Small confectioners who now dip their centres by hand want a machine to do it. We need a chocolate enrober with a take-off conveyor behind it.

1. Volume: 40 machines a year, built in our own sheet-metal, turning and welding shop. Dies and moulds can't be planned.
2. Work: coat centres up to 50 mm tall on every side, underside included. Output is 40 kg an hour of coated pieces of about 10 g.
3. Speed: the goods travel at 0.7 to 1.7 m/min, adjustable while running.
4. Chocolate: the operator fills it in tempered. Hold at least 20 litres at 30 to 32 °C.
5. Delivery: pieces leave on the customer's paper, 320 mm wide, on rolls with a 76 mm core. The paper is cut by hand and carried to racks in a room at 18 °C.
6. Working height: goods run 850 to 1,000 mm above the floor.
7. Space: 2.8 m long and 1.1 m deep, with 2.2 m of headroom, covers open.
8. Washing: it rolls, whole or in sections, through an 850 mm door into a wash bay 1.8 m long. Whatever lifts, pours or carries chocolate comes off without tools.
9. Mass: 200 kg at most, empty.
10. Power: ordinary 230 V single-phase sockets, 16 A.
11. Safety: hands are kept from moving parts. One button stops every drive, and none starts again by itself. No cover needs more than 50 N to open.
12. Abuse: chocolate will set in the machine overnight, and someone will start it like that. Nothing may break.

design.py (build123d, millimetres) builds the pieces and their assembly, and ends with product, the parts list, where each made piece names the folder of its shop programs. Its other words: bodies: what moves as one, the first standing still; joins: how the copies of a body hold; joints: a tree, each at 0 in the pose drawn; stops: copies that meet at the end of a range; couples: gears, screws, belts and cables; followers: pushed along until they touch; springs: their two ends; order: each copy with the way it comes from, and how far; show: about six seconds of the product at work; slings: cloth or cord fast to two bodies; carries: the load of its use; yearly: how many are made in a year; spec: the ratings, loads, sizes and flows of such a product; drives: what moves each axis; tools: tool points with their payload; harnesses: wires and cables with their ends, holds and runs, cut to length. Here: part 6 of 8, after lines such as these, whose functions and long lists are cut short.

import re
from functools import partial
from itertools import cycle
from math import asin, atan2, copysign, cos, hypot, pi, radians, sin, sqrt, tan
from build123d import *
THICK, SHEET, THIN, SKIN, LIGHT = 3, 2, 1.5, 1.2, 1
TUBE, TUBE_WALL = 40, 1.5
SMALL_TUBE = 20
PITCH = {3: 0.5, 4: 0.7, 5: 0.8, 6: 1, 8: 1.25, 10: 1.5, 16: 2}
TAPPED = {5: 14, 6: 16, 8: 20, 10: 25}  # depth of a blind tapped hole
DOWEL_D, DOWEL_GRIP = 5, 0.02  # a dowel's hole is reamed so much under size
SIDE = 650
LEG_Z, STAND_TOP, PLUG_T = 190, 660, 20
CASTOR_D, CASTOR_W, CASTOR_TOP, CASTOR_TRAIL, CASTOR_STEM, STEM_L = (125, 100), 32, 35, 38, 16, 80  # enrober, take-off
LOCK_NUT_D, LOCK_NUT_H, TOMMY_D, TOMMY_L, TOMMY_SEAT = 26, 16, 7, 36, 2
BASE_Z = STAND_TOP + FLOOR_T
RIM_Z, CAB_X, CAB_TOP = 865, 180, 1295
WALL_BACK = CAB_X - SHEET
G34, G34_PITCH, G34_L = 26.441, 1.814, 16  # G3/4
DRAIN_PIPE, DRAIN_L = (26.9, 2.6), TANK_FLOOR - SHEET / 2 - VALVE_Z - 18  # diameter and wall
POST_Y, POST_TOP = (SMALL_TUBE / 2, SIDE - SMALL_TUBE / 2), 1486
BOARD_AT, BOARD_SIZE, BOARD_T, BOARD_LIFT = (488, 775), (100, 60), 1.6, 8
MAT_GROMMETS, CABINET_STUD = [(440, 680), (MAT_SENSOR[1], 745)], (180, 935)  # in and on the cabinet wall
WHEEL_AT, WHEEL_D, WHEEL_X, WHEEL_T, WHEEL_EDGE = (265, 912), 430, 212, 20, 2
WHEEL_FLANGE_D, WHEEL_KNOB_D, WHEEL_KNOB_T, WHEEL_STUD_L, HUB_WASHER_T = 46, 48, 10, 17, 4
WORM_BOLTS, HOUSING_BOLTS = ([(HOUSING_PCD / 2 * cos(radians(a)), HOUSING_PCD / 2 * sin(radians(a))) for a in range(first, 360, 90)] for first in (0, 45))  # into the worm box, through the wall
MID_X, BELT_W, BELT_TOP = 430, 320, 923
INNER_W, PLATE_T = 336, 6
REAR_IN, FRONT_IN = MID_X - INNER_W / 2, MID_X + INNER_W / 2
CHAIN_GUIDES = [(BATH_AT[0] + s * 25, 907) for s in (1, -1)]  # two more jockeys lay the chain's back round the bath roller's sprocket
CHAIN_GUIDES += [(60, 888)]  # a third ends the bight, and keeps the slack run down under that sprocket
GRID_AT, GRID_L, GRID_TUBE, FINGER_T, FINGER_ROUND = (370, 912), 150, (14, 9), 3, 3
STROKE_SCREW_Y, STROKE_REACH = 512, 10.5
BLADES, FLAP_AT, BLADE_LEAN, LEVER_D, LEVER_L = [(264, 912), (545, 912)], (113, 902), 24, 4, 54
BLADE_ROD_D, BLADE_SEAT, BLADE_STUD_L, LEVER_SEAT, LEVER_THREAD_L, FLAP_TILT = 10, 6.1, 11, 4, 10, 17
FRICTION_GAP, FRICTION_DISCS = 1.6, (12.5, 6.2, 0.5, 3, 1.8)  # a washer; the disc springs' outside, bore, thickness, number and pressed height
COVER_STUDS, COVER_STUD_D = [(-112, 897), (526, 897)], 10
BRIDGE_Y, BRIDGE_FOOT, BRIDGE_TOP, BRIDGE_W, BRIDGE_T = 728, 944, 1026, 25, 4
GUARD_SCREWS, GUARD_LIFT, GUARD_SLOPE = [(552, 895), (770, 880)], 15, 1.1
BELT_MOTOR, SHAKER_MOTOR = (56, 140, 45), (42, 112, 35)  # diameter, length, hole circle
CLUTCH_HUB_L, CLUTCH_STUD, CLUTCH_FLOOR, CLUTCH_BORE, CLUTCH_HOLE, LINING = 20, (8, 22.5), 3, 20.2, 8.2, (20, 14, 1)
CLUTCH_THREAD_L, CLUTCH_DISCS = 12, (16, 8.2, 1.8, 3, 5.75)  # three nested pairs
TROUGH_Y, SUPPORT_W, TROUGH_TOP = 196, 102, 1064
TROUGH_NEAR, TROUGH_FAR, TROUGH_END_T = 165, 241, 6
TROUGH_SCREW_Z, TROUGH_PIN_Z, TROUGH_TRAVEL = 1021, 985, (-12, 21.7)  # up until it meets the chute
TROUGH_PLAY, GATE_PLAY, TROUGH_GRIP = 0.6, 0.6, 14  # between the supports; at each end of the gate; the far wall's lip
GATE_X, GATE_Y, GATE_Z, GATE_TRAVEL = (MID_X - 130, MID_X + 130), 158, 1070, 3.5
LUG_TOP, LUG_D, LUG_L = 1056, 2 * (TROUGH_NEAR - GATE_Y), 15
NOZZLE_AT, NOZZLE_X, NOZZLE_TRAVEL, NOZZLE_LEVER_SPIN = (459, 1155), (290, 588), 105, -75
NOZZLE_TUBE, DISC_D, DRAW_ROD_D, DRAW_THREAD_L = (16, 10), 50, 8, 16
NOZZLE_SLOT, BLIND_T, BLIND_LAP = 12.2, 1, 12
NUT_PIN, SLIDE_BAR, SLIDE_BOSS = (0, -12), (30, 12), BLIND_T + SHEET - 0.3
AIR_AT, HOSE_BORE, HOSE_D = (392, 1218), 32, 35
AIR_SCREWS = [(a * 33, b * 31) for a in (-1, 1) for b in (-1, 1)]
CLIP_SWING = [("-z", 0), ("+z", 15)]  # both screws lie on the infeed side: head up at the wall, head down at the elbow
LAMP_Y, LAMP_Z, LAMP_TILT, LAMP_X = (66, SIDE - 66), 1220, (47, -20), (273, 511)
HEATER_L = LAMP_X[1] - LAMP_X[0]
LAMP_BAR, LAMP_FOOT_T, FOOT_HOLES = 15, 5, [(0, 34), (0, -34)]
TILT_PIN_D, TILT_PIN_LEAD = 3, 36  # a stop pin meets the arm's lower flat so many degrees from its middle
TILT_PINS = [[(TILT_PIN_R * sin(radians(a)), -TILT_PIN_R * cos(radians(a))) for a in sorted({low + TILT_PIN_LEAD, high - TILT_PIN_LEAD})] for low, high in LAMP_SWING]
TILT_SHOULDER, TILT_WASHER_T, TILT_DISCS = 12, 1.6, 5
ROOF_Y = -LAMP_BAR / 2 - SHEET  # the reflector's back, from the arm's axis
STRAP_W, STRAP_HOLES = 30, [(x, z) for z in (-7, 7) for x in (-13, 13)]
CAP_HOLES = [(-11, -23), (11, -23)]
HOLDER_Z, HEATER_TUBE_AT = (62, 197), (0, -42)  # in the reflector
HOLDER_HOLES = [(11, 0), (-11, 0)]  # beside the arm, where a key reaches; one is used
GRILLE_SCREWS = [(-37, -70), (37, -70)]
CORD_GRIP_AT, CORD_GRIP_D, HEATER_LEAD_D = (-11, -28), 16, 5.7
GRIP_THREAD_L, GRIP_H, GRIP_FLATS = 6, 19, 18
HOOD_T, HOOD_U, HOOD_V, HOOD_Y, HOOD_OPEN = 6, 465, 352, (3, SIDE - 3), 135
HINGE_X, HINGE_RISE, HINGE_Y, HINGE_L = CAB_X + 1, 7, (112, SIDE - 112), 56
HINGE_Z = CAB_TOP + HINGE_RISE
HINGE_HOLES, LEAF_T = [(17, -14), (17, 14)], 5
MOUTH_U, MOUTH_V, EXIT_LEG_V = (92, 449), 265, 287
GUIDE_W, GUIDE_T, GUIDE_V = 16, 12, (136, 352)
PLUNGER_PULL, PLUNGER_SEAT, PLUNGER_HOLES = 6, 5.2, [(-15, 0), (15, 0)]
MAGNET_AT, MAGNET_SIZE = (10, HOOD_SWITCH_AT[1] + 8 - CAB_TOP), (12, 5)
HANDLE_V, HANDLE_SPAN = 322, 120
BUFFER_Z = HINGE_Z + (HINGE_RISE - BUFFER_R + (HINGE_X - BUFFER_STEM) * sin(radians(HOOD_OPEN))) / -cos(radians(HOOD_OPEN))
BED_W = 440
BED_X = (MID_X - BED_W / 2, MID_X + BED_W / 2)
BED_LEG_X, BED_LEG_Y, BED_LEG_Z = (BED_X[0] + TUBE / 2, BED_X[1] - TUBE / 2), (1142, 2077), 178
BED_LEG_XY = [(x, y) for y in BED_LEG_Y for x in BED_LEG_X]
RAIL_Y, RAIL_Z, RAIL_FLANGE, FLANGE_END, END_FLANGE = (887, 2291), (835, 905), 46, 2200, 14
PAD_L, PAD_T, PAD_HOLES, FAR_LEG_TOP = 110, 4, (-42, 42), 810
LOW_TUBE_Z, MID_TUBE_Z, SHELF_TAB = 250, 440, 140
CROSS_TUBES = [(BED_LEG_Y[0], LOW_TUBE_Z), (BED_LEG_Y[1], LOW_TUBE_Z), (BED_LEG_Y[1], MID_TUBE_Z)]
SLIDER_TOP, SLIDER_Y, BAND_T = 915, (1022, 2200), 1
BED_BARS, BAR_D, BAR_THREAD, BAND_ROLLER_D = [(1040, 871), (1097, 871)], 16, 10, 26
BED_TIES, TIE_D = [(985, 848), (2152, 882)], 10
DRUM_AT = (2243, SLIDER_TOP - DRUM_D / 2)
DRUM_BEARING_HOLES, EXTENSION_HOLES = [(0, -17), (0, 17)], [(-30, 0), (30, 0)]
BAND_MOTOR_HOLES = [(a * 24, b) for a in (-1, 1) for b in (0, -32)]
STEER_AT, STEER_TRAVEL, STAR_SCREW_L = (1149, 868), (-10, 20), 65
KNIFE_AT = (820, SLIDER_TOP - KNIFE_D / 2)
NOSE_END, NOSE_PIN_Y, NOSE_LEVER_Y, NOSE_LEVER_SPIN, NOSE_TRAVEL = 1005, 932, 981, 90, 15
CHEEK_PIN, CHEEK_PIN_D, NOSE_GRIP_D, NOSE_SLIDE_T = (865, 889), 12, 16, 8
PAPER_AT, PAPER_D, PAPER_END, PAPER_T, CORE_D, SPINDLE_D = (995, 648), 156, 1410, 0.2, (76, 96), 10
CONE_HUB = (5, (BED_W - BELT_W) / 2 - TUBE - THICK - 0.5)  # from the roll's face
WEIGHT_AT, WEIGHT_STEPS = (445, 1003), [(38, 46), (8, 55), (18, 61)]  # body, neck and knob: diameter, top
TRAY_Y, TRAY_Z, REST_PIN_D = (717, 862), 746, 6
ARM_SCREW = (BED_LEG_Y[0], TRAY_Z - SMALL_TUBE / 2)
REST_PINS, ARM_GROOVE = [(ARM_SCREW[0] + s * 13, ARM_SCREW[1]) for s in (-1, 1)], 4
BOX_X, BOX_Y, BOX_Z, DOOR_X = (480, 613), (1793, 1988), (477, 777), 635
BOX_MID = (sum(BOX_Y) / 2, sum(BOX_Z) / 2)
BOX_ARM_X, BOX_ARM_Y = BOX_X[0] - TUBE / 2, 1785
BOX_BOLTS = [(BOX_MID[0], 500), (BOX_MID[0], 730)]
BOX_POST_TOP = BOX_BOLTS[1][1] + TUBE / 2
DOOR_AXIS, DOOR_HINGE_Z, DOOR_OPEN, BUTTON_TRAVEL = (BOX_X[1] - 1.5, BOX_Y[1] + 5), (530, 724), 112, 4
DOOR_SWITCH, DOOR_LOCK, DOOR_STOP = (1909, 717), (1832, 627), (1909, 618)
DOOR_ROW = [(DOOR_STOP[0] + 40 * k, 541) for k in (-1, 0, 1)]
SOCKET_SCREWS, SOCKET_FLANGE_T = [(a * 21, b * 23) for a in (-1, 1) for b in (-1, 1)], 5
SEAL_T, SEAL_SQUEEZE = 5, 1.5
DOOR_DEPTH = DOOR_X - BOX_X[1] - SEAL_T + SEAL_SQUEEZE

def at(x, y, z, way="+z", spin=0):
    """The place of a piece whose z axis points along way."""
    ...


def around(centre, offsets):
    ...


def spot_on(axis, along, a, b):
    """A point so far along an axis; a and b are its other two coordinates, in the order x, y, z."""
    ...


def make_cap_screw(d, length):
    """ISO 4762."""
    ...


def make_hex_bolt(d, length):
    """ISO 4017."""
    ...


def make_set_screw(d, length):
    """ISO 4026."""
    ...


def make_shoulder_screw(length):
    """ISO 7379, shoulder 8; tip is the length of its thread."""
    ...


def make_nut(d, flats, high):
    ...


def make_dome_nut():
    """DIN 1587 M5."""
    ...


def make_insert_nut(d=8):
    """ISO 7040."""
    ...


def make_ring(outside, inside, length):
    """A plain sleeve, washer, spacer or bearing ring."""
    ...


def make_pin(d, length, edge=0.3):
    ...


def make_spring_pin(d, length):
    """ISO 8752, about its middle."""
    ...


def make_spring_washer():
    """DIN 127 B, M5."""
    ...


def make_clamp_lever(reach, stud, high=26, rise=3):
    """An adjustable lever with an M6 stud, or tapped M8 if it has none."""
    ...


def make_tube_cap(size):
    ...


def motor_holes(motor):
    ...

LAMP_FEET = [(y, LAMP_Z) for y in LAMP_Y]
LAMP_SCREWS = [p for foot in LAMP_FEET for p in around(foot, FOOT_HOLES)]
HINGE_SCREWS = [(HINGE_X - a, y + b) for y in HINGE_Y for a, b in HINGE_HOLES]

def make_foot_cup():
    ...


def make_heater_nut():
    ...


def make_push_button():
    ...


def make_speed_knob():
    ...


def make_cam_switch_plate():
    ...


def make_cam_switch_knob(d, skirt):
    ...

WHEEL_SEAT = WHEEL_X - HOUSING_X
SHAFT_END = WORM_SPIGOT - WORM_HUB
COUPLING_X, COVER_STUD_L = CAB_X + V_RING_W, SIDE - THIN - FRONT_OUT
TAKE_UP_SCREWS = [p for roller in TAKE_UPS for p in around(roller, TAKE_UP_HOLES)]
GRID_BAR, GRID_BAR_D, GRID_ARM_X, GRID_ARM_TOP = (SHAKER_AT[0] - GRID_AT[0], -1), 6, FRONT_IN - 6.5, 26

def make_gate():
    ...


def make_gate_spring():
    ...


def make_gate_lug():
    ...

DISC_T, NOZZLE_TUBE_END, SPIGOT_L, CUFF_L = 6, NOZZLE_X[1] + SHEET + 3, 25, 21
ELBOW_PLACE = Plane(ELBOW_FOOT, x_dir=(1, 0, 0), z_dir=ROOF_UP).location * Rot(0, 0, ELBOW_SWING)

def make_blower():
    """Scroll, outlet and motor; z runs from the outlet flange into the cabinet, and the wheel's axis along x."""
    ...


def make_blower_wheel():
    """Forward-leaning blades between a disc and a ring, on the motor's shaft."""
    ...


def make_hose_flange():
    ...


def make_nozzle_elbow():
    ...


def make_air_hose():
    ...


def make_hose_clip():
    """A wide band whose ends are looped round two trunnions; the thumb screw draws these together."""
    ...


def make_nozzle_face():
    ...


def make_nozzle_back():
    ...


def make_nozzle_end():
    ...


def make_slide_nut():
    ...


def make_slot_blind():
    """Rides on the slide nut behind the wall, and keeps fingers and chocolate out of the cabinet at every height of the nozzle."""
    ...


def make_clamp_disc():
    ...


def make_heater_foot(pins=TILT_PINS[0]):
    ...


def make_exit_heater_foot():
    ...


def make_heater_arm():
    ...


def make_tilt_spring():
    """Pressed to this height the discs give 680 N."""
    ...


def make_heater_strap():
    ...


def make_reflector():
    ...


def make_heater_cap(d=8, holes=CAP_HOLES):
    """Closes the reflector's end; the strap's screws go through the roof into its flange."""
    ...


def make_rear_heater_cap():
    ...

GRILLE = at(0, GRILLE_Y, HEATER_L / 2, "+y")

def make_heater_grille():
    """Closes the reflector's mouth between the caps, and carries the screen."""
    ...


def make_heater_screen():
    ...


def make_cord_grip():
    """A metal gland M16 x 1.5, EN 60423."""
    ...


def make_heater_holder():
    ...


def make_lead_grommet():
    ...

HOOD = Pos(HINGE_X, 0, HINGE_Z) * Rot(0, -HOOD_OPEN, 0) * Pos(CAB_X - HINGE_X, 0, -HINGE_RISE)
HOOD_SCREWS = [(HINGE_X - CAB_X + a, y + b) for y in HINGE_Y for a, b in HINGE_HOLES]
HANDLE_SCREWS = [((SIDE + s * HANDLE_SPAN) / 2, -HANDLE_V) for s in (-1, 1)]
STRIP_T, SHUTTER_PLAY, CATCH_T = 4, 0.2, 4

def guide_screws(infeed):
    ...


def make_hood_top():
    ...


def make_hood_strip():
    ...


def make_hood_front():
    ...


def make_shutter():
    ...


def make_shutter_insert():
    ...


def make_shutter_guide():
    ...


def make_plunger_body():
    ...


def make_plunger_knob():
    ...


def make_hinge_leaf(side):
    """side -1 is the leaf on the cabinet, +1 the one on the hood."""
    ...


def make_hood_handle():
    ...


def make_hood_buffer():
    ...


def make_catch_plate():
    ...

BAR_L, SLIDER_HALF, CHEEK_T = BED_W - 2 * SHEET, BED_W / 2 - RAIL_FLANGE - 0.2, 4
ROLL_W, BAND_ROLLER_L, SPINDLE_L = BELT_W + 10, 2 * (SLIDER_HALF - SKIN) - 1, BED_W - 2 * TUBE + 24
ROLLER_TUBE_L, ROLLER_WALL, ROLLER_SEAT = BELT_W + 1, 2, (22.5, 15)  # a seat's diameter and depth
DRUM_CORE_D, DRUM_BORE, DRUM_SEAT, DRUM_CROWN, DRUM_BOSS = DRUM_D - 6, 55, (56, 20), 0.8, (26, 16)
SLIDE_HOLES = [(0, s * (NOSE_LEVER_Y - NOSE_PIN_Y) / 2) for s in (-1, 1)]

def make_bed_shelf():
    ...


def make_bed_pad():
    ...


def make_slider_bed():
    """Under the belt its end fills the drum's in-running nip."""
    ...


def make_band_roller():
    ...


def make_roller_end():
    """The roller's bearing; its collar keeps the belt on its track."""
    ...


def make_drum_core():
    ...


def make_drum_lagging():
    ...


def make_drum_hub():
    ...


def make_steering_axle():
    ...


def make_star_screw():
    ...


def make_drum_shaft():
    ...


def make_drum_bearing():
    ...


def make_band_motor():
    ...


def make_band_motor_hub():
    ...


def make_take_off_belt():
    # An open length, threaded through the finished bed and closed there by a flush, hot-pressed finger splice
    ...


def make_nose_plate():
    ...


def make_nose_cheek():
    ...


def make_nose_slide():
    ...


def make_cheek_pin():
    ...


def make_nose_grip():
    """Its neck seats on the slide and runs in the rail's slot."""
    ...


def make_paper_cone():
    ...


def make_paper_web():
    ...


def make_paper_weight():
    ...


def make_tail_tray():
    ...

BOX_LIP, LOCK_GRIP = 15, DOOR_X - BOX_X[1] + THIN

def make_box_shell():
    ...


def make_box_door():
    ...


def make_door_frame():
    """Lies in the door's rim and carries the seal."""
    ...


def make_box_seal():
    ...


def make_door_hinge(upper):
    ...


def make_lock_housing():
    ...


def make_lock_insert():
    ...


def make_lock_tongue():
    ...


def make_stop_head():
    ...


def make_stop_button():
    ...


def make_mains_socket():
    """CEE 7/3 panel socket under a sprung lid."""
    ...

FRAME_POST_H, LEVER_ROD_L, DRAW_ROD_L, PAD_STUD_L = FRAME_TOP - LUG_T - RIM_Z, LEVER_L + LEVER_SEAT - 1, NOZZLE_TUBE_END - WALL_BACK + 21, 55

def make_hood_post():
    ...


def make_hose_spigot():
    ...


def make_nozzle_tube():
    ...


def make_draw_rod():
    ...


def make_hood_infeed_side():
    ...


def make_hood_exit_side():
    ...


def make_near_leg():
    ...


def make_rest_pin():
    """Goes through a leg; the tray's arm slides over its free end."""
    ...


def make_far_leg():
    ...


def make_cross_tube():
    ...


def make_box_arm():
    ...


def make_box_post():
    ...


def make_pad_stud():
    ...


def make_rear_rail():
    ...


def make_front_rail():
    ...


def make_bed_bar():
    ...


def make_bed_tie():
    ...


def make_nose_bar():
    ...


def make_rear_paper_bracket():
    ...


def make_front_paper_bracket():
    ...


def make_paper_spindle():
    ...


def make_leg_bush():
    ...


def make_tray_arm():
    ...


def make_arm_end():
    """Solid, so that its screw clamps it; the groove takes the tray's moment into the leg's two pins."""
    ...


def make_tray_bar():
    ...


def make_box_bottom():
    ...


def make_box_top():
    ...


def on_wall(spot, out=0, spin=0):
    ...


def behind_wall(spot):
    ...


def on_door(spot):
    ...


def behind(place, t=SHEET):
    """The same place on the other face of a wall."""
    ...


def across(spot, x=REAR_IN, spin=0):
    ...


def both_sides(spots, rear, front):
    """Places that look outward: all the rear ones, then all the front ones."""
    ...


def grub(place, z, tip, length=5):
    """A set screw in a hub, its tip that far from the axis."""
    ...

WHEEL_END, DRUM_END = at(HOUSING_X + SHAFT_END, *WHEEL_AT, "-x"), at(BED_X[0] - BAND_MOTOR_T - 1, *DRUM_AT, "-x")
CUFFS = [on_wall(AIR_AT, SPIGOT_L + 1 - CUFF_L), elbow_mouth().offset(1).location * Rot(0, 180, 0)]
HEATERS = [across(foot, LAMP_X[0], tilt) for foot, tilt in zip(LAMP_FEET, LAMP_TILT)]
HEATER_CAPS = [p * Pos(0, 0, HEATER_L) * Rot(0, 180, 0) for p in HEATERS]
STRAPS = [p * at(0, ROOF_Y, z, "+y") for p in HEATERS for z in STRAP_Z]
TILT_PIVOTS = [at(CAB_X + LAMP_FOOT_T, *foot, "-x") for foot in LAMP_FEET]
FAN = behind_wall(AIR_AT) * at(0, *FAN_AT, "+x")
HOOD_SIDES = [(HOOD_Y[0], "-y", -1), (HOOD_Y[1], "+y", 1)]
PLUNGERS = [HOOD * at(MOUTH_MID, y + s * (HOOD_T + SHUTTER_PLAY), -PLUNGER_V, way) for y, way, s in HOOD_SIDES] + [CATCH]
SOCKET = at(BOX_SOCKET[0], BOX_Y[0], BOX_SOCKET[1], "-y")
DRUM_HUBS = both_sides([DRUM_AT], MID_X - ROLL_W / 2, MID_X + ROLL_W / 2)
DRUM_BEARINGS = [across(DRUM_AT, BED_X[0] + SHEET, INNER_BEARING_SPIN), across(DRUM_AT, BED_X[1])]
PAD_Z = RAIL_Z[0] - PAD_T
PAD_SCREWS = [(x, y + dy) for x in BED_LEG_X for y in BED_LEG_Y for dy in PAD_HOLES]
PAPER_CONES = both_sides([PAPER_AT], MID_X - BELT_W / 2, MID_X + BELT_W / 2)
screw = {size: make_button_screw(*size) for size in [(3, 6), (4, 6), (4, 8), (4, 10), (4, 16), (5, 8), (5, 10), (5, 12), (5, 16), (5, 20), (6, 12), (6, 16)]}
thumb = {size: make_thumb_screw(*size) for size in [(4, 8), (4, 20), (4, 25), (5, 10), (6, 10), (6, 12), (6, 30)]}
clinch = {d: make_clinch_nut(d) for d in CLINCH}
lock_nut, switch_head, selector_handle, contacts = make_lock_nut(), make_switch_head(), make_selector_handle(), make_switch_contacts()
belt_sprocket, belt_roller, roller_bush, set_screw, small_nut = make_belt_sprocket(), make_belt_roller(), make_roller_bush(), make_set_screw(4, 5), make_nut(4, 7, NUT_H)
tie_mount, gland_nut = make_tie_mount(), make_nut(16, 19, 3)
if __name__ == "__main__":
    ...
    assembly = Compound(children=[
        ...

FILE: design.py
        *[p * thumb[6, 10] for p in both_sides([(TROUGH_Y, TROUGH_SCREW_Z)], REAR_IN - THICK - TROUGH_PLAY, FRONT_IN + THICK)],  # Trough knob
        Pos(MID_X, 0, 0) * make_gate(),  # Gate-1
        *[Pos(x, GATE_Y, LUG_TOP - LUG_L) * make_gate_lug() for x in GATE_X],  # Gate lug
        *[Pos(x, GATE_Y, LUG_TOP) * make_gate_spring() for x in GATE_X],  # Gate spring
        *[Pos(x, GATE_Y, GATE_Z + THIN) * thumb[4, 25] for x in GATE_X],  # Gate screw

        behind_wall(AIR_AT) * make_blower(),  # Blower-1
        FAN * make_blower_wheel(),  # Blower wheel-1
        on_wall(AIR_AT) * make_hose_flange(),  # Hose flange-1
        on_wall(AIR_AT) * make_hose_spigot(),  # Hose spigot-1
        *[on_wall(p, THICK) * screw[5, 12] for p in around(AIR_AT, AIR_SCREWS)],  # Blower screw
        make_air_hose(),  # Air hose-1
        *[p * make_ring(HOSE_D, HOSE_BORE, CUFF_L) for p in CUFFS],  # Hose cuff
        *[p * at(0, 0, CUFF_L / 2, *swing) * make_hose_clip() for p, swing in zip(CUFFS, CLIP_SWING)],  # Hose clip
        ELBOW_PLACE * make_nozzle_elbow(),  # Nozzle elbow-1
        make_nozzle_face(),  # Nozzle face-1
        make_nozzle_back(),  # Nozzle back-1
        *[Pos(x, 0, 0) * make_nozzle_end() for x in (NOZZLE_X[0] - SHEET, NOZZLE_X[1])],  # Nozzle end
        on_wall(NOZZLE_AT, DISC_T) * make_nozzle_tube(),  # Nozzle tube-1
        on_wall(NOZZLE_AT) * make_clamp_disc(),  # Clamp disc-1
        on_wall(NOZZLE_AT, -SHEET - BLIND_T) * make_slide_nut(),  # Slide nut-1
        on_wall(NOZZLE_AT, -SHEET - BLIND_T) * make_slot_blind(),  # Slot blind-1
        on_wall(NOZZLE_AT, -7) * Pos(*NUT_PIN) * make_pin(DOWEL_D, 12),  # Nut pin-1
        across(NOZZLE_AT, WALL_BACK - 10) * make_draw_rod(),  # Draw rod-1
        across(NOZZLE_AT, NOZZLE_TUBE_END, NOZZLE_LEVER_SPIN) * make_clamp_lever(63, 0),  # Nozzle lever-1
        on_wall(LAMP_FEET[0]) * make_heater_foot(),  # Heater foot-1
        on_wall(LAMP_FEET[1]) * make_exit_heater_foot(),  # Exit heater foot-1
        *[on_wall(p) * make_foot_cup() for p in LAMP_FEET],  # Foot cup
        *[on_wall(p) * make_heater_nut() for p in LAMP_SCREWS],  # Heater nut
        *[on_wall(p, LAMP_FOOT_T) * thumb[6, 12] for p in LAMP_SCREWS],  # Heater knob
        *[on_wall(p) * Pos(*pin) * make_pin(TILT_PIN_D, 10) for p, pins in zip(LAMP_FEET, TILT_PINS) for pin in pins],  # Tilt pin
        *[p * make_shoulder_screw(TILT_SHOULDER) for p in TILT_PIVOTS],  # Tilt screw
        *[p * Pos(0, 0, LAMP_FOOT_T) * make_ring(16, 8.4, TILT_WASHER_T) for p in TILT_PIVOTS],  # Tilt washer
        *[p * Pos(0, 0, LAMP_FOOT_T + TILT_WASHER_T) * make_tilt_spring() for p in TILT_PIVOTS],  # Tilt spring
        *[on_wall(p, LAMP_FOOT_T, tilt) * make_heater_arm() for p, tilt in zip(LAMP_FEET, LAMP_TILT)],  # Heater arm
        *[p * make_heater_strap() for p in STRAPS],  # Heater strap
        *[p * Pos(*hole, SHEET) * screw[3, 6] for p in STRAPS for hole in STRAP_HOLES],  # Strap screw
        *[p * make_reflector() for p in HEATERS],  # Reflector
        *[p * make_heater_cap() for p in HEATER_CAPS],  # Heater cap

        *[p * make_rear_heater_cap() for p in HEATERS],  # Rear heater cap
        *[p * Pos(*CORD_GRIP_AT) * make_cord_grip() for p in HEATERS],  # Cord grip
        *[p * Pos(*CORD_GRIP_AT, SHEET) * gland_nut for p in HEATERS],  # Gland nut
        *[p * Pos(*hole) * make_lead_grommet() for p in HEATER_CAPS for hole in CAP_HOLES],  # Lead grommet
        *[on_wall(p, -SHEET) * make_lead_grommet() for p in MAT_GROMMETS],  # Lead grommet
        *[p * Pos(0, 0, z) * Rot(0, turn, 0) * make_heater_holder() for p in HEATERS for z, turn in zip(HOLDER_Z, (0, 180))],  # Heater holder
        *[p * at(HOLDER_HOLES[0][0], ROOF_Y, z, "+y") * screw[3, 6] for p in HEATERS for z in HOLDER_Z],  # Holder screw
        *[p * Pos(*HEATER_TUBE_AT, HOLDER_Z[0] - 2) * make_pin(10, HOLDER_Z[1] - HOLDER_Z[0] + 4) for p in HEATERS],  # Heater tube
        *[p * GRILLE * make_heater_grille() for p in HEATERS],  # Heater grille
        *[p * GRILLE * Pos(0, 0, THIN) * make_heater_screen() for p in HEATERS],  # Heater screen
        *[p * at(*hole, z, way) * screw[3, 6] for p in HEATERS for z, way in ((0, "-z"), (HEATER_L, "+z")) for hole in GRILLE_SCREWS],  # Holder screw

        *[Pos(-SMALL_TUBE / 2, y, BASE_Z) * make_hood_post() for y in POST_Y],  # Hood post
        *[at(-SMALL_TUBE / 2, y, z, way) * make_tube_cap(SMALL_TUBE) for z, way in ((BASE_Z, "-z"), (POST_TOP, "+z")) for y in POST_Y],  # Post cap
        *[at(0, y, BUFFER_Z, "+x") * make_hood_buffer() for y in POST_Y],  # Hood buffer
        make_catch_plate(),  # Catch plate-1
        *[Pos(HINGE_X, y, HINGE_Z) * make_hinge_leaf(-1) for y in HINGE_Y],  # Cabinet leaf
        *[Pos(HINGE_X, y, HINGE_Z) * Rot(0, -HOOD_OPEN, 0) * make_hinge_leaf(1) for y in HINGE_Y],  # Hood leaf
        *[at(HINGE_X, y - HINGE_L / 2, HINGE_Z, "+y") * make_pin(5, HINGE_L) for y in HINGE_Y],  # Hinge pin
        *[Pos(*p, CAB_TOP + LEAF_T) * screw[5, 10] for p in HINGE_SCREWS],  # Hinge screw
        *[at(*p, CAB_TOP - SHEET, "-z") * clinch[5] for p in HINGE_SCREWS],  # Hinge nut
        HOOD * make_hood_top(),  # Hood top-1
        HOOD * Pos(0, 0, -HOOD_T) * make_hood_strip(),  # Hood strip-1
        HOOD * make_hood_front(),  # Hood front-1
        HOOD * Pos(0, HOOD_Y[0], 0) * make_hood_infeed_side(),  # Hood infeed side-1
        HOOD * Pos(0, HOOD_Y[1] - HOOD_T, 0) * make_hood_exit_side(),  # Hood exit side-1
        HOOD * at(MAGNET_AT[0], HOOD_Y[1] - HOOD_T, MAGNET_AT[1], "+y") * make_pin(*MAGNET_SIZE),  # Hood magnet-1
        *[HOOD * Pos(*p, LEAF_T) * screw[5, 20] for p in HOOD_SCREWS],  # Hood screw
        *[HOOD * at(*p, -HOOD_T - STRIP_T, "-z") * make_dome_nut() for p in HOOD_SCREWS],  # Hood nut
        HOOD * at(HOOD_U, SIDE / 2, -HANDLE_V, "+x") * make_hood_handle(),  # Hood handle-1
        *[HOOD * at(HOOD_U - HOOD_T, *p, "-x") * screw[6, 16] for p in HANDLE_SCREWS],  # Handle screw
        *[HOOD * at(u, y, -sum(GUIDE_V) / 2, way, 90 + 90 * s * hand) * make_shutter_guide() for y, way, s in HOOD_SIDES for u, hand in zip(MOUTH_U, (-1, 1))],  # Shutter guide
        *[behind(HOOD * at(u, y, v, way), HOOD_T) * screw[4, 16] for y, way, s in HOOD_SIDES for u, v in guide_screws(s < 0)],  # Guide screw
        *[p * make_shutter() for p in PLUNGERS[:2]],  # Shutter
        *[p * Pos(*hole) * make_shutter_insert() for p in PLUNGERS[:2] for hole in PLUNGER_HOLES],  # Shutter insert
        *[p * make_plunger_body() for p in PLUNGERS],  # Plunger body
        *[p * make_plunger_knob() for p in PLUNGERS],  # Plunger knob
        *[p * Pos(*hole, 3) * screw[4, 8] for p in PLUNGERS for hole in PLUNGER_HOLES],  # Plunger screw

        *[Pos(*p, BED_LEG_Z + PLUG_T) * make_near_leg() for p in BED_LEG_XY[:2]],  # Near leg
        *[Pos(*p, BED_LEG_Z + PLUG_T) * make_far_leg() for p in BED_LEG_XY[2:]],  # Far leg
        *[across(p, BED_X[0] + TUBE) * make_cross_tube() for p in CROSS_TUBES],  # Cross tube
        Pos(MID_X, 0, LOW_TUBE_Z + TUBE / 2) * make_bed_shelf(),  # Bed shelf-1
        at(BOX_ARM_X, BOX_ARM_Y, MID_TUBE_Z, "+y") * make_box_arm(),  # Box arm-1
        Pos(BOX_ARM_X, BOX_MID[0], MID_TUBE_Z + TUBE / 2) * make_box_post(),  # Box post-1
        *[p * make_tube_cap(TUBE) for p in (at(BOX_ARM_X, BOX_ARM_Y, MID_TUBE_Z, "-y"), Pos(BOX_ARM_X, BOX_MID[0], BOX_POST_TOP))],  # Tube cap
        *[Pos(*p, PAD_Z) * make_bed_pad() for p in BED_LEG_XY],  # Bed pad
        *[Pos(*p, PAD_Z - PAD_STUD_L) * make_pad_stud() for p in BED_LEG_XY[2:]],  # Pad stud
        *[Pos(*p, FAR_LEG_TOP) * make_nut(CASTOR_STEM, 24, 8) for p in BED_LEG_XY[2:]],  # Stud nut
        *[Pos(*p, RAIL_Z[0] + SHEET) * clinch[6] for p in PAD_SCREWS],  # Pad nut
        *[at(*p, PAD_Z, "-z") * screw[6, 12] for p in PAD_SCREWS],  # Pad screw
        Pos(BED_X[0], 0, 0) * make_rear_rail(),  # Rear rail-1
        Pos(BED_X[1], 0, 0) * make_front_rail(),  # Front rail-1
        Pos(MID_X, 0, 0) * make_slider_bed(),  # Slider bed-1
        *[across(p, BED_X[0] + SHEET) * make_bed_bar() for p in BED_BARS],  # Bed bar
        *[p * make_cap_screw(BAR_THREAD, 20) for p in both_sides(BED_BARS, *BED_X)],  # Bar screw
        *[across(p, BED_X[0] + SHEET) * make_bed_tie() for p in BED_TIES],  # Bed tie
        *[p * screw[5, 10] for p in both_sides(BED_TIES, *BED_X)],  # Bed screw
        *[across(p, MID_X) * make_band_roller() for p in (*BED_BARS, STEER_AT)],  # Band roller
        *[p * make_roller_end() for p in both_sides((*BED_BARS, STEER_AT), MID_X - ROLLER_TUBE_L / 2, MID_X + ROLLER_TUBE_L / 2)],  # Roller end
        across(STEER_AT, MID_X) * make_steering_axle(),  # Steering axle-1
        *[Pos(x, STEER_AT[0], RAIL_Z[1]) * make_star_screw() for x in BED_LEG_X],  # Star screw
        *[at(x, STEER_AT[0], STEER_AT[1] - BAR_D / 2 + STEER_TRAVEL[0], "-z") * make_insert_nut() for x in BED_LEG_X],  # Stop nut
        across(DRUM_AT, MID_X) * make_drum_shaft(),  # Drum shaft-1
        across(DRUM_AT, MID_X) * make_drum_core(),  # Drum core-1
        across(DRUM_AT, MID_X) * make_drum_lagging(),  # Drum lagging-1
        *[p * make_drum_hub() for p in DRUM_HUBS],  # Drum hub
        *[p * at(0, 0, DRUM_BOSS[1] / 2, "+y") * make_spring_pin(4, 24) for p in DRUM_HUBS],  # Drum pin
        *[p * make_drum_bearing() for p in DRUM_BEARINGS],  # Drum bearing
        *[p * Pos(*hole, 4) * screw[4, 10] for p in DRUM_BEARINGS for hole in DRUM_BEARING_HOLES],  # Drum screw
        *[behind(p * Pos(*hole)) * small_nut for p in DRUM_BEARINGS for hole in DRUM_BEARING_HOLES],  # Drum nut
        across(DRUM_AT, BED_X[0]) * make_band_motor(),  # Take-off motor-1
        across(DRUM_AT, BED_X[0]) * make_band_motor_hub(),  # Take-off motor hub-1
        *[across(p, BED_X[0] + SHEET) * screw[5, 10] for p in around(DRUM_AT, BAND_MOTOR_HOLES)],  # Bed screw
        DRUM_END * make_ring(19, 5.3, 2),  # End washer-1
        DRUM_END * Pos(0, 0, 2) * make_spring_washer(),  # Lock washer-1
        DRUM_END * Pos(0, 0, 3.2) * screw[5, 12],  # End screw-1
        Pos(MID_X, 0, 0) * make_take_off_belt(),  # Take-off belt-1
        Pos(MID_X, 0, SLIDER_TOP) * make_nose_plate(),  # Nose plate-1
        across(KNIFE_AT, MID_X - ROLL_W / 2) * make_nose_bar(),  # Nose bar-1
        *[Pos(x, 0, 0) * make_nose_cheek() for x in (MID_X - SLIDER_HALF, MID_X + SLIDER_HALF - CHEEK_T)],  # Nose cheek
        *[p * make_cheek_pin() for p in both_sides([CHEEK_PIN], MID_X - SLIDER_HALF, MID_X + SLIDER_HALF)],  # Cheek pin
        *[at(x, (NOSE_PIN_Y + NOSE_LEVER_Y) / 2, RAIL_Z[1] - SHEET, spin=a) * make_nose_slide() for x, a in zip(BED_LEG_X, (180, 0))],  # Nose slide
        *[Pos(x, NOSE_PIN_Y, RAIL_Z[1] - SHEET) * make_nose_grip() for x in BED_LEG_X],  # Nose grip
        *[at(x, NOSE_LEVER_Y, RAIL_Z[1], spin=NOSE_LEVER_SPIN) * make_clamp_lever(48, 10, rise=14) for x in BED_LEG_X],  # Nose lever
        Pos(BED_X[0] + TUBE, 0, 0) * make_rear_paper_bracket(),  # Rear paper bracket-1
        Pos(BED_X[1] - TUBE, 0, 0) * make_front_paper_bracket(),  # Front paper bracket-1
        across(PAPER_AT, MID_X - SPINDLE_L / 2) * make_paper_spindle(),  # Paper spindle-1
        *[p * make_paper_cone() for p in PAPER_CONES],  # Paper cone
        *[grub(p, sum(CONE_HUB) / 2, SPINDLE_D / 2, 8) * make_set_screw(4, 8) for p in PAPER_CONES],  # Cone screw
        across(PAPER_AT, MID_X - BELT_W / 2) * make_ring(*CORE_D[::-1], BELT_W),  # Paper core-1
        across(PAPER_AT, MID_X - BELT_W / 2) * make_ring(PAPER_D, CORE_D[1], BELT_W),  # Paper roll-1
        Pos(MID_X, 0, 0) * make_paper_web(),  # Paper web-1
        Pos(*WEIGHT_AT, SLIDER_TOP + BAND_T + PAPER_T) * make_paper_weight(),  # Paper weight-1
        *[across(ARM_SCREW, x - TUBE / 2) * make_leg_bush() for x in BED_LEG_X],  # Leg bush
        *[p * make_rest_pin() for p in both_sides(REST_PINS, BED_X[0] + TUBE, BED_X[1] - TUBE)],  # Rest pin
        *[p * make_arm_end() for p in both_sides([ARM_SCREW], *BED_X)],  # Arm end
        *[p * thumb[6, 30] for p in both_sides([ARM_SCREW], BED_X[0] - SMALL_TUBE, BED_X[1] + SMALL_TUBE)],  # Arm knob
        *[at(MID_X + s * (BED_W + SMALL_TUBE) / 2, TRAY_Y[0], ARM_SCREW[1], "+y", 90 - 90 * s) * make_tray_arm() for s in (-1, 1)],  # Tray arm
        across((TRAY_Y[0] + SMALL_TUBE / 2, ARM_SCREW[1]), BED_X[0] - SMALL_TUBE) * make_tray_bar(),  # Tray bar-1
        Pos(MID_X, TRAY_Y[0], TRAY_Z) * make_tail_tray(),  # Tail tray-1

        make_box_shell(),  # Box shell-1
        Pos(0, 0, BOX_Z[0]) * make_box_bottom(),  # Box bottom-1
        Pos(0, 0, BOX_Z[1] - THIN) * make_box_top(),  # Box top-1
        *[across(p, BOX_X[0] + THIN) * clinch[6] for p in BOX_BOLTS],  # Base nut
        *[at(BOX_X[0] - TUBE, *p, "-x") * make_hex_bolt(6, 50) for p in BOX_BOLTS],  # Base bolt
        SOCKET * make_mains_socket(),  # Mains socket-1
        *[SOCKET * Pos(*p, SOCKET_FLANGE_T) * screw[4, 10] for p in SOCKET_SCREWS],  # Socket screw
        *[behind(SOCKET * Pos(*p), THIN) * clinch[4] for p in SOCKET_SCREWS],  # Panel nut
        *[Pos(*DOOR_AXIS, z) * make_door_hinge(False) for z in DOOR_HINGE_Z],  # Box hinge
        *[Pos(*DOOR_AXIS, z) * make_door_hinge(True) for z in DOOR_HINGE_Z],  # Door hinge
        Pos(DOOR_X, 0, 0) * make_box_door(),  # Box door-1
        Pos(DOOR_X - DOOR_DEPTH, 0, 0) * make_door_frame(),  # Door frame-1
        Pos(DOOR_X - DOOR_DEPTH - SEAL_T, 0, 0) * make_box_seal(),  # Box seal-1
        on_door(DOOR_LOCK) * make_lock_housing(),  # Lock housing-1
        behind(on_door(DOOR_LOCK)) * make_nut(22, 27, 5),  # Door nut-1
        on_door(DOOR_LOCK) * make_lock_insert(),  # Lock insert-1
        on_door(DOOR_LOCK) * make_lock_tongue(),  # Lock tongue-1
        behind(on_door(DOOR_LOCK), LOCK_GRIP + 3) * screw[5, 8],  # Tongue screw-1
        on_door(DOOR_SWITCH) * make_cam_switch_plate(),  # Box switch plate-1
        on_door(DOOR_SWITCH) * make_cam_switch_knob(28, 3),  # Box switch knob-1
        on_door(DOOR_STOP) * make_stop_head(),  # Stop head-1
        on_door(DOOR_STOP) * make_stop_button(),  # Stop button-1
        on_door(DOOR_ROW[0]) * switch_head,  # Start head-1
        on_door(DOOR_ROW[0]) * make_push_button(),  # Start button-1
        on_door(DOOR_ROW[2]) * switch_head,  # Speed head-1
        on_door(DOOR_ROW[2]) * make_speed_knob(),  # Speed knob-1
        on_door(DOOR_ROW[2]) * contacts,  # Speed element-1
    ])


# ================================================================ product
def copies(text):
    """'Blade-1..2, Chain' stands for Blade-1, Blade-2 and Chain-1."""
    parts = [re.fullmatch(r"(.*?)(?:-(\d+)(?:\.\.(\d+))?)?", item).groups() for item in text.split(", ")]
    return [f"{name}-{k}" for name, first, last in parts for k in range(int(first or 1), int(last or first or 1) + 1)]


def share(k, count, names):
    """The copies that belong to the kth of several like units, each of which has count of them."""
    return ", ".join(f"{name}-{count * (k - 1) + 1}..{count * k}" for name in names.split(", "))


# ---------------------------------------------------------------- pieces
STAINLESS, BRUSHED, BRIGHT, NYLON = "stainless steel 304", "brushed stainless steel", "stainless steel", "PA6-GF30"
BLACK, WHITE, GREY, BLUE, RED, YELLOW = "black plastic", "white plastic", "light grey plastic", "#1a66c2 plastic", "#d8202a plastic", "#f2c500 plastic"


def thread(male, d, start, end, pitch=None, spots=((0, 0),), axis="z"):
    return [{"male": male, "d": d, "pitch": pitch or PITCH[d], "from": spot_on(axis, start, *p), "to": spot_on(axis, end, *p)} for p in spots]


male, female = partial(thread, True), partial(thread, False)


def entries(names, threads, **entry):
    return {name: {**entry, **({"threads": threads} if threads else {})} for name in names.split(", ")}


def made(names, material=STAINLESS, finish=BRUSHED, threads=(), **more):
    return {name: {"folder": re.sub("[ -]", "_", name.lower()), **entry} for name, entry in entries(names, threads, material=material, finish=finish, **more).items()}


def bought(names, what, material, finish, grams, threads=(), **more):
    return entries(names, threads, bought=what, material=material, finish=finish, grams=grams, **more)


def unit(what, *parts):
    """The parts of one bought unit: name, material, finish, grams and threads."""
    return {name: entry for names, *rest in parts for name, entry in bought(names, what, *rest).items()}


STANDARD = {
    "ISO7380 M3x6": "Board screw, Holder screw, Strap screw", "ISO7380 M4x6": "Rail screw, Guard screw", "ISO7380 M4x8": "Panel screw, Plunger screw",
    "ISO7380 M4x10": "Earth screw, Motor screw, Drum screw, Socket screw", "ISO7380 M4x16": "Guide screw", "ISO7380 M5x8": "Tongue screw, Take-up screw",
    "ISO7380 M5x10": "Plate screw, Scraper screw, Hinge screw, Bed screw", "ISO7380 M5x12": "End screw, Blower screw", "ISO7380 M5x16": "Tie screw", "ISO7380 M5x20": "Hood screw",
    "ISO7380 M6x12": "Housing screw, Pad screw", "ISO7380 M6x16": "Handle screw", "ISO4762 M10x20": "Bar screw",
    "ISO4017 M5x35": "Jockey bolt", "ISO4017 M5x30": "Guide bolt", "ISO4017 M6x16": "Gearbox bolt", "ISO4017 M6x50": "Base bolt", "ISO4026 M3x3": "Detailer screw",
    "ISO4026 M4x5": "Sprocket screw, Hub screw", "ISO4026 M4x8": "Cone screw", "ISO4026 M6x8": "Coupling screw",
    "ISO4032 M5": "Jockey nut", "ISO7040 M6": "Friction nut", "ISO7089 M6": "Friction washer",
    "ISO4032 M4": "Earth nut, Drum nut", "ISO4035 M4": "Stroke nut", "ISO4035 M16": "Stud nut", "ISO4032 M3": "Sensor nut", "ISO7040 M8": "Stop nut, Hub lock nut", "ISO7089 M8": "Tilt washer",
    "DIN1587 M5": "Hood nut", "ISO2338 3x10": "Tilt pin", "ISO2338 4x10": "Dog pin", "ISO2338 5x12": "Gate pin, Nut pin, Tray pin", "ISO2338 6x24": "Wheel pin", "CLINCH M4": "Plate nut"}
# What is clinched into 304 sheet is of the age-hardened kind made for stainless, for sheet up to HRB 90
HARD_CLINCHED = {"STUD M3x8": "Sensor stud", "CLINCH M4": "Panel nut", "CLINCH M5": "Scraper nut, Tray nut, Hinge nut", "CLINCH M6": "Base nut, Pad nut"}
THUMB_SCREWS = {(4, 8): "Sleeve screw, Bridge screw", (4, 20): "Stroke screw", (4, 25): "Gate screw", (5, 10): "Chute screw, Cover knob, Bridge knob, Tray knob",
                (6, 10): "Trough knob", (6, 12): "Heater knob", (6, 30): "Arm knob"}
NECK, NECK_NUT = male(22, 0, -16, 1.5), female(22, -SHEET, -17, 1.5)

PIECES = {
    # sawn tube and bar
    **made("Stand leg, End rail, Side rail, Hood post, Near leg, Far leg, Cross tube, Box arm, Box post, Tray arm, Arm end, Tray bar, Heater arm"),
    **made("Tommy pin, Frame pin, Rest pin, Belt rail, Short belt rail, Grid tube, Grid bar, Detailer, Bow, Hose spigot, Nozzle elbow, Nozzle tube, Nose bar, Paper spindle", finish=BRIGHT),
    # cut and folded sheet and plate
    **made("Stand shelf, Front lip, Floor, Infeed wall, Exit wall, Cabinet wall, Nozzle rib, Foot rib, Front wall, Tank, Tank front, Splash plate, Rear cover, Filter holder, Catch plate, Control panel"),
    **made("Chute, Chute plate, Rear plate, Frame lug, Bath pan, Blade, Grid finger, Cord guard, Detailer scraper, Front cover, Bow post, Rear bridge, Front bridge, Infeed tray"),
    **made("Pin bracket, Frame stop, Take-up plate, Clutch washer, Chain tray, Pan flap, Drip pan, Tray strap, Rear trough support, Coupling cover, Exit heater foot, Heater grille"),
    **made("Trough support, Trough end, Trough wall, Trough floor, Trough tab, Gate, Hose flange, Nozzle face, Nozzle back, Nozzle end, Slot blind, Heater foot, Heater strap, Heater cap, Rear heater cap"),
    **made("Reflector", "aluminium 5052-H32", "aluminium"),
    **made("Bed shelf, Bed pad, Rear rail, Front rail, Slider bed, Nose plate, Nose cheek, Rear paper bracket, Front paper bracket, Tail tray, Box shell, Box bottom, Box top, Box door, Door frame"),
    **made("Front plate", threads=female(5, PLATE_T, 0, spots=COVER_STUDS + CHAIN_GUIDES + TAKE_UP_SCREWS + [(BRIDGE_Y, BRIDGE_FOOT)], axis="x")),
    **made("Grid arm", threads=female(4, GRID_ARM_TOP, GRID_ARM_TOP - FINGER_T, spots=[(STROKE_SCREW_Y - GRID_AT[0], STROKE_REACH)], axis="y")),
    **made("Leg plug", threads=female(CASTOR_STEM, 0, PLUG_T)),
    **made("Cabinet plate, Box plate", "galvanised steel DX51D", "zinc steel"),
    **made("Badge, Rating plate", "aluminium 5052-H32", "#5b6270 paint"),
    **made("Hood top, Hood strip, Hood front, Hood infeed side, Hood exit side, Shutter, Shutter guide", "acrylic", "clear"),
    **made("Insulation, Front insulation", "foam", "black foam"),
    # turned and milled
    **made("Probe pocket, Accessory peg, Peg sleeve, Plate standoff, Bearing spacer, Tie rod, Drive shaft, Belt sprocket, Bath roller, Shaker shaft, Jockey pin", finish=BRIGHT),
    **made("Clutch cup, Coupling dog, Spring collar, Infeed shaft, Belt roller, Foot cup, Heater nut, Chute nut", finish=BRIGHT),
    **made("Clutch hub", finish=BRIGHT, threads=male(CLUTCH_STUD[0], CLUTCH_HUB_L + CLUTCH_STUD[1], CLUTCH_HUB_L + CLUTCH_STUD[1] - CLUTCH_THREAD_L)),
    **made("Blade rod", finish=BRIGHT, threads=male(6, -PLATE_T - BLADE_STUD_L, -PLATE_T - FRICTION_GAP)),
    **made("Steering axle", finish=BRIGHT, threads=female(8, BAR_D / 2, -BAR_D / 2, spots=[(0, x - MID_X) for x in BED_LEG_X], axis="y")),
    **made("Bow rod, Gate lug, Clamp disc, Bed bar, Bed tie, Band roller, Drum shaft, Paper weight, Leg bush, Bolt sleeve, Cheek pin", finish=BRIGHT),
    **made("Drain nipple", finish=BRIGHT, threads=male(G34, -DRAIN_L, G34_L - DRAIN_L, G34_PITCH)),
    **made("Lock nut", finish=BRIGHT, threads=female(CASTOR_STEM, 0, LOCK_NUT_H)),
    **made("Wheel shaft", finish=BRIGHT, threads=female(8, WHEEL_SEAT + WHEEL_T - 0.5, WHEEL_SEAT + WHEEL_T - 20.5) + male(8, SHAFT_END - 1, SHAFT_END + 1 - WHEEL_STUD_L)),
    **made("Wheel screw", finish=BRIGHT, threads=male(8, -2, -15)),
    **made("Frame post", finish=BRIGHT, threads=female(5, FRAME_POST_H, FRAME_POST_H - TAPPED[5])),
    **made("Frame screw", finish=BRIGHT, threads=male(5, -1.5, -14)),
    **made("Lever rod", finish=BRIGHT, threads=male(LEVER_D, LEVER_ROD_L - LEVER_THREAD_L, LEVER_ROD_L)),
    **made("Cover stud", finish=BRIGHT, threads=male(5, -1.5, -PLATE_T) + female(5, COVER_STUD_L, COVER_STUD_L - 14)),
    **made("Slide nut", "brass C360", "brass", female(DRAW_ROD_D, SLIDE_BOSS, SLIDE_BOSS - SLIDE_BAR[1])),
    **made("Draw rod", finish=BRIGHT, threads=male(DRAW_ROD_D, DRAW_THREAD_L, 0) + male(DRAW_ROD_D, DRAW_ROD_L - DRAW_THREAD_L, DRAW_ROD_L)),
    **made("Pad stud", finish=BRIGHT, threads=male(CASTOR_STEM, 0, PAD_STUD_L)),
    **made("Trough pin", finish=BRIGHT, threads=male(5, -1.5, -TROUGH_END_T - 1)),
    **made("Nose grip", finish=BRIGHT, threads=male(6, -1.5, -NOSE_SLIDE_T)),
    **made("Nose slide", finish=BRIGHT, threads=female(6, 0, -NOSE_SLIDE_T, spots=SLIDE_HOLES)),
    **made("Bearing housing, Shaker pulley, Detailer pulley, Drum core, Drum hub", "aluminium 6061-T6", "aluminium"),
    **made("Detailer collar", "phosphor bronze", "phosphor bronze"),
    **made("Motor pulley, Detailer bush, Jockey roller, Ratchet, Roller end, Paper cone", "acetal (POM)", WHITE),
    **made("Lifting wheel", "HDPE", "#d5d8dc plastic"),
    **made("Speed board", "FR4", "green plastic"),

    # fasteners, knobs and fittings
    **{name: {"bought": size, "material": STAINLESS, "finish": BRIGHT} for size, names in STANDARD.items() for name in names.split(", ")},
    **{name: {"bought": size, "material": "stainless steel 17-4PH, hardened", "finish": BRIGHT} for size, names in HARD_CLINCHED.items() for name in names.split(", ")},
    **{name: entry for (d, length), names in THUMB_SCREWS.items()
       for name, entry in bought(names, f"knurled thumb screw DIN 464 M{d} x {length}", STAINLESS, BRIGHT, {4: 8, 5: 15, 6: 28}[d], male(d, 0, -length)).items()},
    **bought("Clutch spring", "stack of six disc springs DIN 2093 A 16 x 8.2 x 0.9, nested in pairs, free length 6.45", "stainless spring steel", BRIGHT, 6),
    **bought("Friction spring", "stack of three disc springs DIN 2093 B 12.5 x 6.2 x 0.5, free length 2.55", "stainless spring steel", BRIGHT, 1.1),

    **bought("Clutch lining", "sintered bronze friction ring 14 x 20 x 1, soaked in food-grade oil", "sintered bronze", "bronze", 1.1),
    **bought("Dog spring", "compression spring 1.1 x 16.5, free length 25", "stainless spring steel", BRIGHT, 1.1),
    **bought("Cross pin", "slotted spring pin ISO 8752 3 x 14, stainless", "stainless spring steel", BRIGHT, 0.5),
    **bought("Tilt screw", "shoulder screw ISO 7379 8 x 12, M6", STAINLESS, BRIGHT, 12, male(6, 0, -11)),
    **bought("Tilt spring", "stack of five disc springs DIN 2093 A 16 x 8.2 x 0.9, free length 6.25", "stainless spring steel", BRIGHT, 5),
    **bought("Hub washer", "heavy washer DIN 6340 8.4 x 23 x 4", STAINLESS, BRIGHT, 11),
    **bought("End washer", "large washer 5.3 x 19 x 2", STAINLESS, BRIGHT, 4),
    **bought("Lock washer", "spring lock washer M5, DIN 127 B, 5.1 x 9.2 x 1.2", "stainless spring steel", BRIGHT, 0.4),
    **bought("Circlip", "bore circlip DIN 472 32 x 1.2, groove 33.7 x 1.3", "spring steel", "blackened spring steel", 2.3, flexible=True),
    **bought("Drum pin", "slotted spring pin ISO 8752 4 x 24, stainless", "stainless spring steel", BRIGHT, 1.4),
    **bought("Ratchet pin", "slotted spring pin ISO 8752 3 x 20, stainless", "stainless spring steel", BRIGHT, 0.7),
    **bought("Wheel key", "parallel key DIN 6885 A 5 x 5 x 35", STAINLESS, BRIGHT, 7),
    **bought("Board spacer", "male-female hexagon standoff M3 x 8 + 5", "brass C360", "brass", 2, male(3, 0, -5) + female(3, BOARD_LIFT, 2)),
    **bought("Guard pillar", "male-female hexagon standoff M4 x 15 + 6, stainless", STAINLESS, BRIGHT, 5, male(4, 0, -PLATE_T) + female(4, GUARD_LIFT, GUARD_LIFT - 7)),
    **bought("Gate spring", "compression spring 0.6 x 6.4, free length 20", "stainless spring steel", BRIGHT, 0.4),
    **bought("Ball knob", "ball knob DIN 319 16, M4", "bakelite", BLACK, 3, female(4, -7, 0)),
    **bought("Bow lever", "adjustable clamping lever 63, M6 x 16", "zinc", "black paint", 60, male(6, 0, -16)),
    **bought("Nozzle lever", "adjustable clamping lever 63, tapped M8", "zinc", "black paint", 55, female(8, 0, 14)),
    **bought("Nose lever", "adjustable clamping lever 48, M6 x 10", "zinc", "black paint", 32, male(6, 0, -10)),
    **bought("Star screw", f"star knob screw 52, M8 x {STAR_SCREW_L}, with collar", STAINLESS, BRIGHT, 140, male(8, 0, -STAR_SCREW_L)),
    **bought("Hood handle", "bow handle 120, tapped M6", NYLON, BLACK, 45, female(6, 0, 13, spots=[(s * HANDLE_SPAN / 2, 0) for s in (-1, 1)])),
    "Shutter insert": {"bought": "INSERT M4x6"},
    **bought("Hood buffer", "push-in rubber buffer 18", "rubber", "light grey rubber", 3),
    **bought("Post cap", "square tube plug 20", "HDPE", BLACK, 2),
    **bought("Tube cap", "square tube plug 40", "HDPE", BLACK, 7),
    **bought("Box seal", "EPDM foam door seal 10 x 5, self-adhesive", "foam", "black foam", 10),
    **bought("Filter mat", "washable filter foam 30 ppi, 220 x 130 x 10", "foam", "black foam", 9),
    **bought("Hose clip", "hinge-bolt hose clip 34 to 37, band 20, with thumb screw", STAINLESS, BRIGHT, 60),
    **bought("Air hose", "ribbed food-grade air hose 32 with cuffs", "TPE", WHITE, 70, flexible=True),
    **bought("Hose cuff", "ribbed food-grade air hose 32 with cuffs", "TPE", WHITE, 4),
    **bought("Lead grommet", "silicone grommet 6 in 8", "silicone", "#e6dcc6 rubber", 0.3),
    **bought("Cord grip", "cable gland M16 x 1.5 for 4 to 8, nickel-plated brass, silicone insert, to 200 C", "brass C360", "chrome", 20, male(CORD_GRIP_D, 0, GRIP_THREAD_L, 1.5)),
    **unit("loose-pin hinge 56 x 52", ("Cabinet leaf, Hood leaf", NYLON, BLACK, 12), ("Hinge pin", STAINLESS, BRIGHT, 9)),
    **unit("weld-on lift-off hinge 40", ("Box hinge, Door hinge", STAINLESS, BRIGHT, 16)),
    **unit("sprung index plunger with flange, pin 5, travel 6", ("Plunger body", STAINLESS, BRIGHT, 28), ("Plunger knob", STAINLESS, BLACK, 10)),
    **unit("quarter-turn cabinet lock", ("Lock housing", "zinc", "chrome", 55, NECK), ("Lock insert", "zinc", "chrome", 20, female(5, -LOCK_GRIP - 2.8, 8 - LOCK_GRIP))),
    **bought("Lock tongue", "lock tongue 30, square 8", STAINLESS, BRIGHT, 14),
    **bought("Door nut", "lock nut M22 x 1.5", "zinc", "zinc steel", 8, female(22, 0, 5, 1.5)),
    **unit("ball valve G3/4", ("Valve body", "stainless steel 316", BRIGHT, 240, female(G34, 31, 17, G34_PITCH) + female(G34, -31, -17, G34_PITCH)), ("Valve lever", "stainless steel 316", BLUE, 90)),
    **unit("swivel castor 125 x 32 with brake, stem M16, 100 kg", ("Castor head", STAINLESS, BRIGHT, 250, male(CASTOR_STEM, 2, STEM_L)), ("Castor fork", STAINLESS, BRIGHT, 480),
           ("Castor wheel", "PP", "#26292e plastic", 130), ("Castor tyre", "TPE", "#687683 rubber", 150)),
    **unit("swivel castor 100 x 32 with brake, stem M16, 80 kg", ("Small castor head", STAINLESS, BRIGHT, 250, male(CASTOR_STEM, 2, STEM_L)), ("Small castor fork", STAINLESS, BRIGHT, 420),
           ("Small castor wheel", "PP", "#26292e plastic", 80), ("Small castor tyre", "TPE", "#7b8690 rubber", 110)),

    # drives
    **unit("worm gearbox 030, ratio 30, with motor 230 V 90 W, run capacitor and self-holding thermal protector", ("Wheel motor", "aluminium A380", "grey paint", 4700, female(6, 0, -10, spots=WORM_BOLTS)), ("Wheel motor hub", "steel C45", "steel", 75)),
    **unit("planetary gear motor 56, 24 V 40 W, 16 rpm, 10 N m", ("Belt motor", "steel C45", "black paint", 1500, female(4, 0, -10, spots=motor_holes(BELT_MOTOR))), ("Belt motor shaft", STAINLESS, BRIGHT, 25)),
    **unit("planetary gear motor 42, 24 V 45 W, 580 rpm, 0.5 N m", ("Shaker motor", "steel C45", "#7d8496 paint", 750, female(4, 0, -10, spots=motor_holes(SHAKER_MOTOR))), ("Shaker motor shaft", STAINLESS, BRIGHT, 35)),
    **unit("worm gear motor with hollow shaft 12, 24 V 20 W, 10 rpm, 5 N m", ("Take-off motor", "aluminium A380", "aluminium", 1100, female(5, 0, -12, spots=BAND_MOTOR_HOLES)), ("Take-off motor hub", "steel C45", "steel", 40)),
    **unit("radial blower 108 with motor 230 V 60 W, 3000 rpm, with speed input", ("Blower", "aluminium A380", "aluminium", 1200, female(5, 0, 8, spots=AIR_SCREWS)), ("Blower wheel", "galvanised steel DX51D", "zinc steel", 190)),
    "Bearing outer": {"bought": "BEARING 6002"}, "Bearing inner": {"bought": "BEARING 6002"}, "Friction ring": {"bought": "NYLON M6"},
    **bought("Shaft seal", "shaft seal 20 x 35 x 7, FKM, food grade", "FKM rubber", "black rubber", 8),
    **bought("Motor seal", "V-ring VA 10, FKM, food grade", "FKM rubber", "black rubber", 0.5),
    **bought("Roller bush", "flanged polymer bush 8 x 10 x 10, food grade", "acetal (POM)", WHITE, 0.5),
    **bought("Shaft bush", "flanged polymer bush 10 x 12 x 7, food grade", "acetal (POM)", WHITE, 0.5),
    **bought("Drum bearing", "two-bolt polymer flange bearing 12", NYLON, "#b9bcc0 plastic", 8),
    **bought("Wire belt", "wire enrober belt 320, wire 1, pitch 5.6, 1.65 m", "stainless spring steel", BRIGHT, 640, flexible=True),
    **bought("Infeed belt", "wire enrober belt 320, wire 1, pitch 5.6, 0.62 m", "stainless spring steel", BRIGHT, 240, flexible=True),
    **bought("Chain", "roller chain ISO 606 04, stainless, 226 links", STAINLESS, BRIGHT, 170),
    **bought("Bath sprocket", "sprocket ISO 606 04, 12 teeth, bore 10", STAINLESS, BRIGHT, 20, female(4, 8.5, 5, spots=[(0, -7.3)], axis="y")),
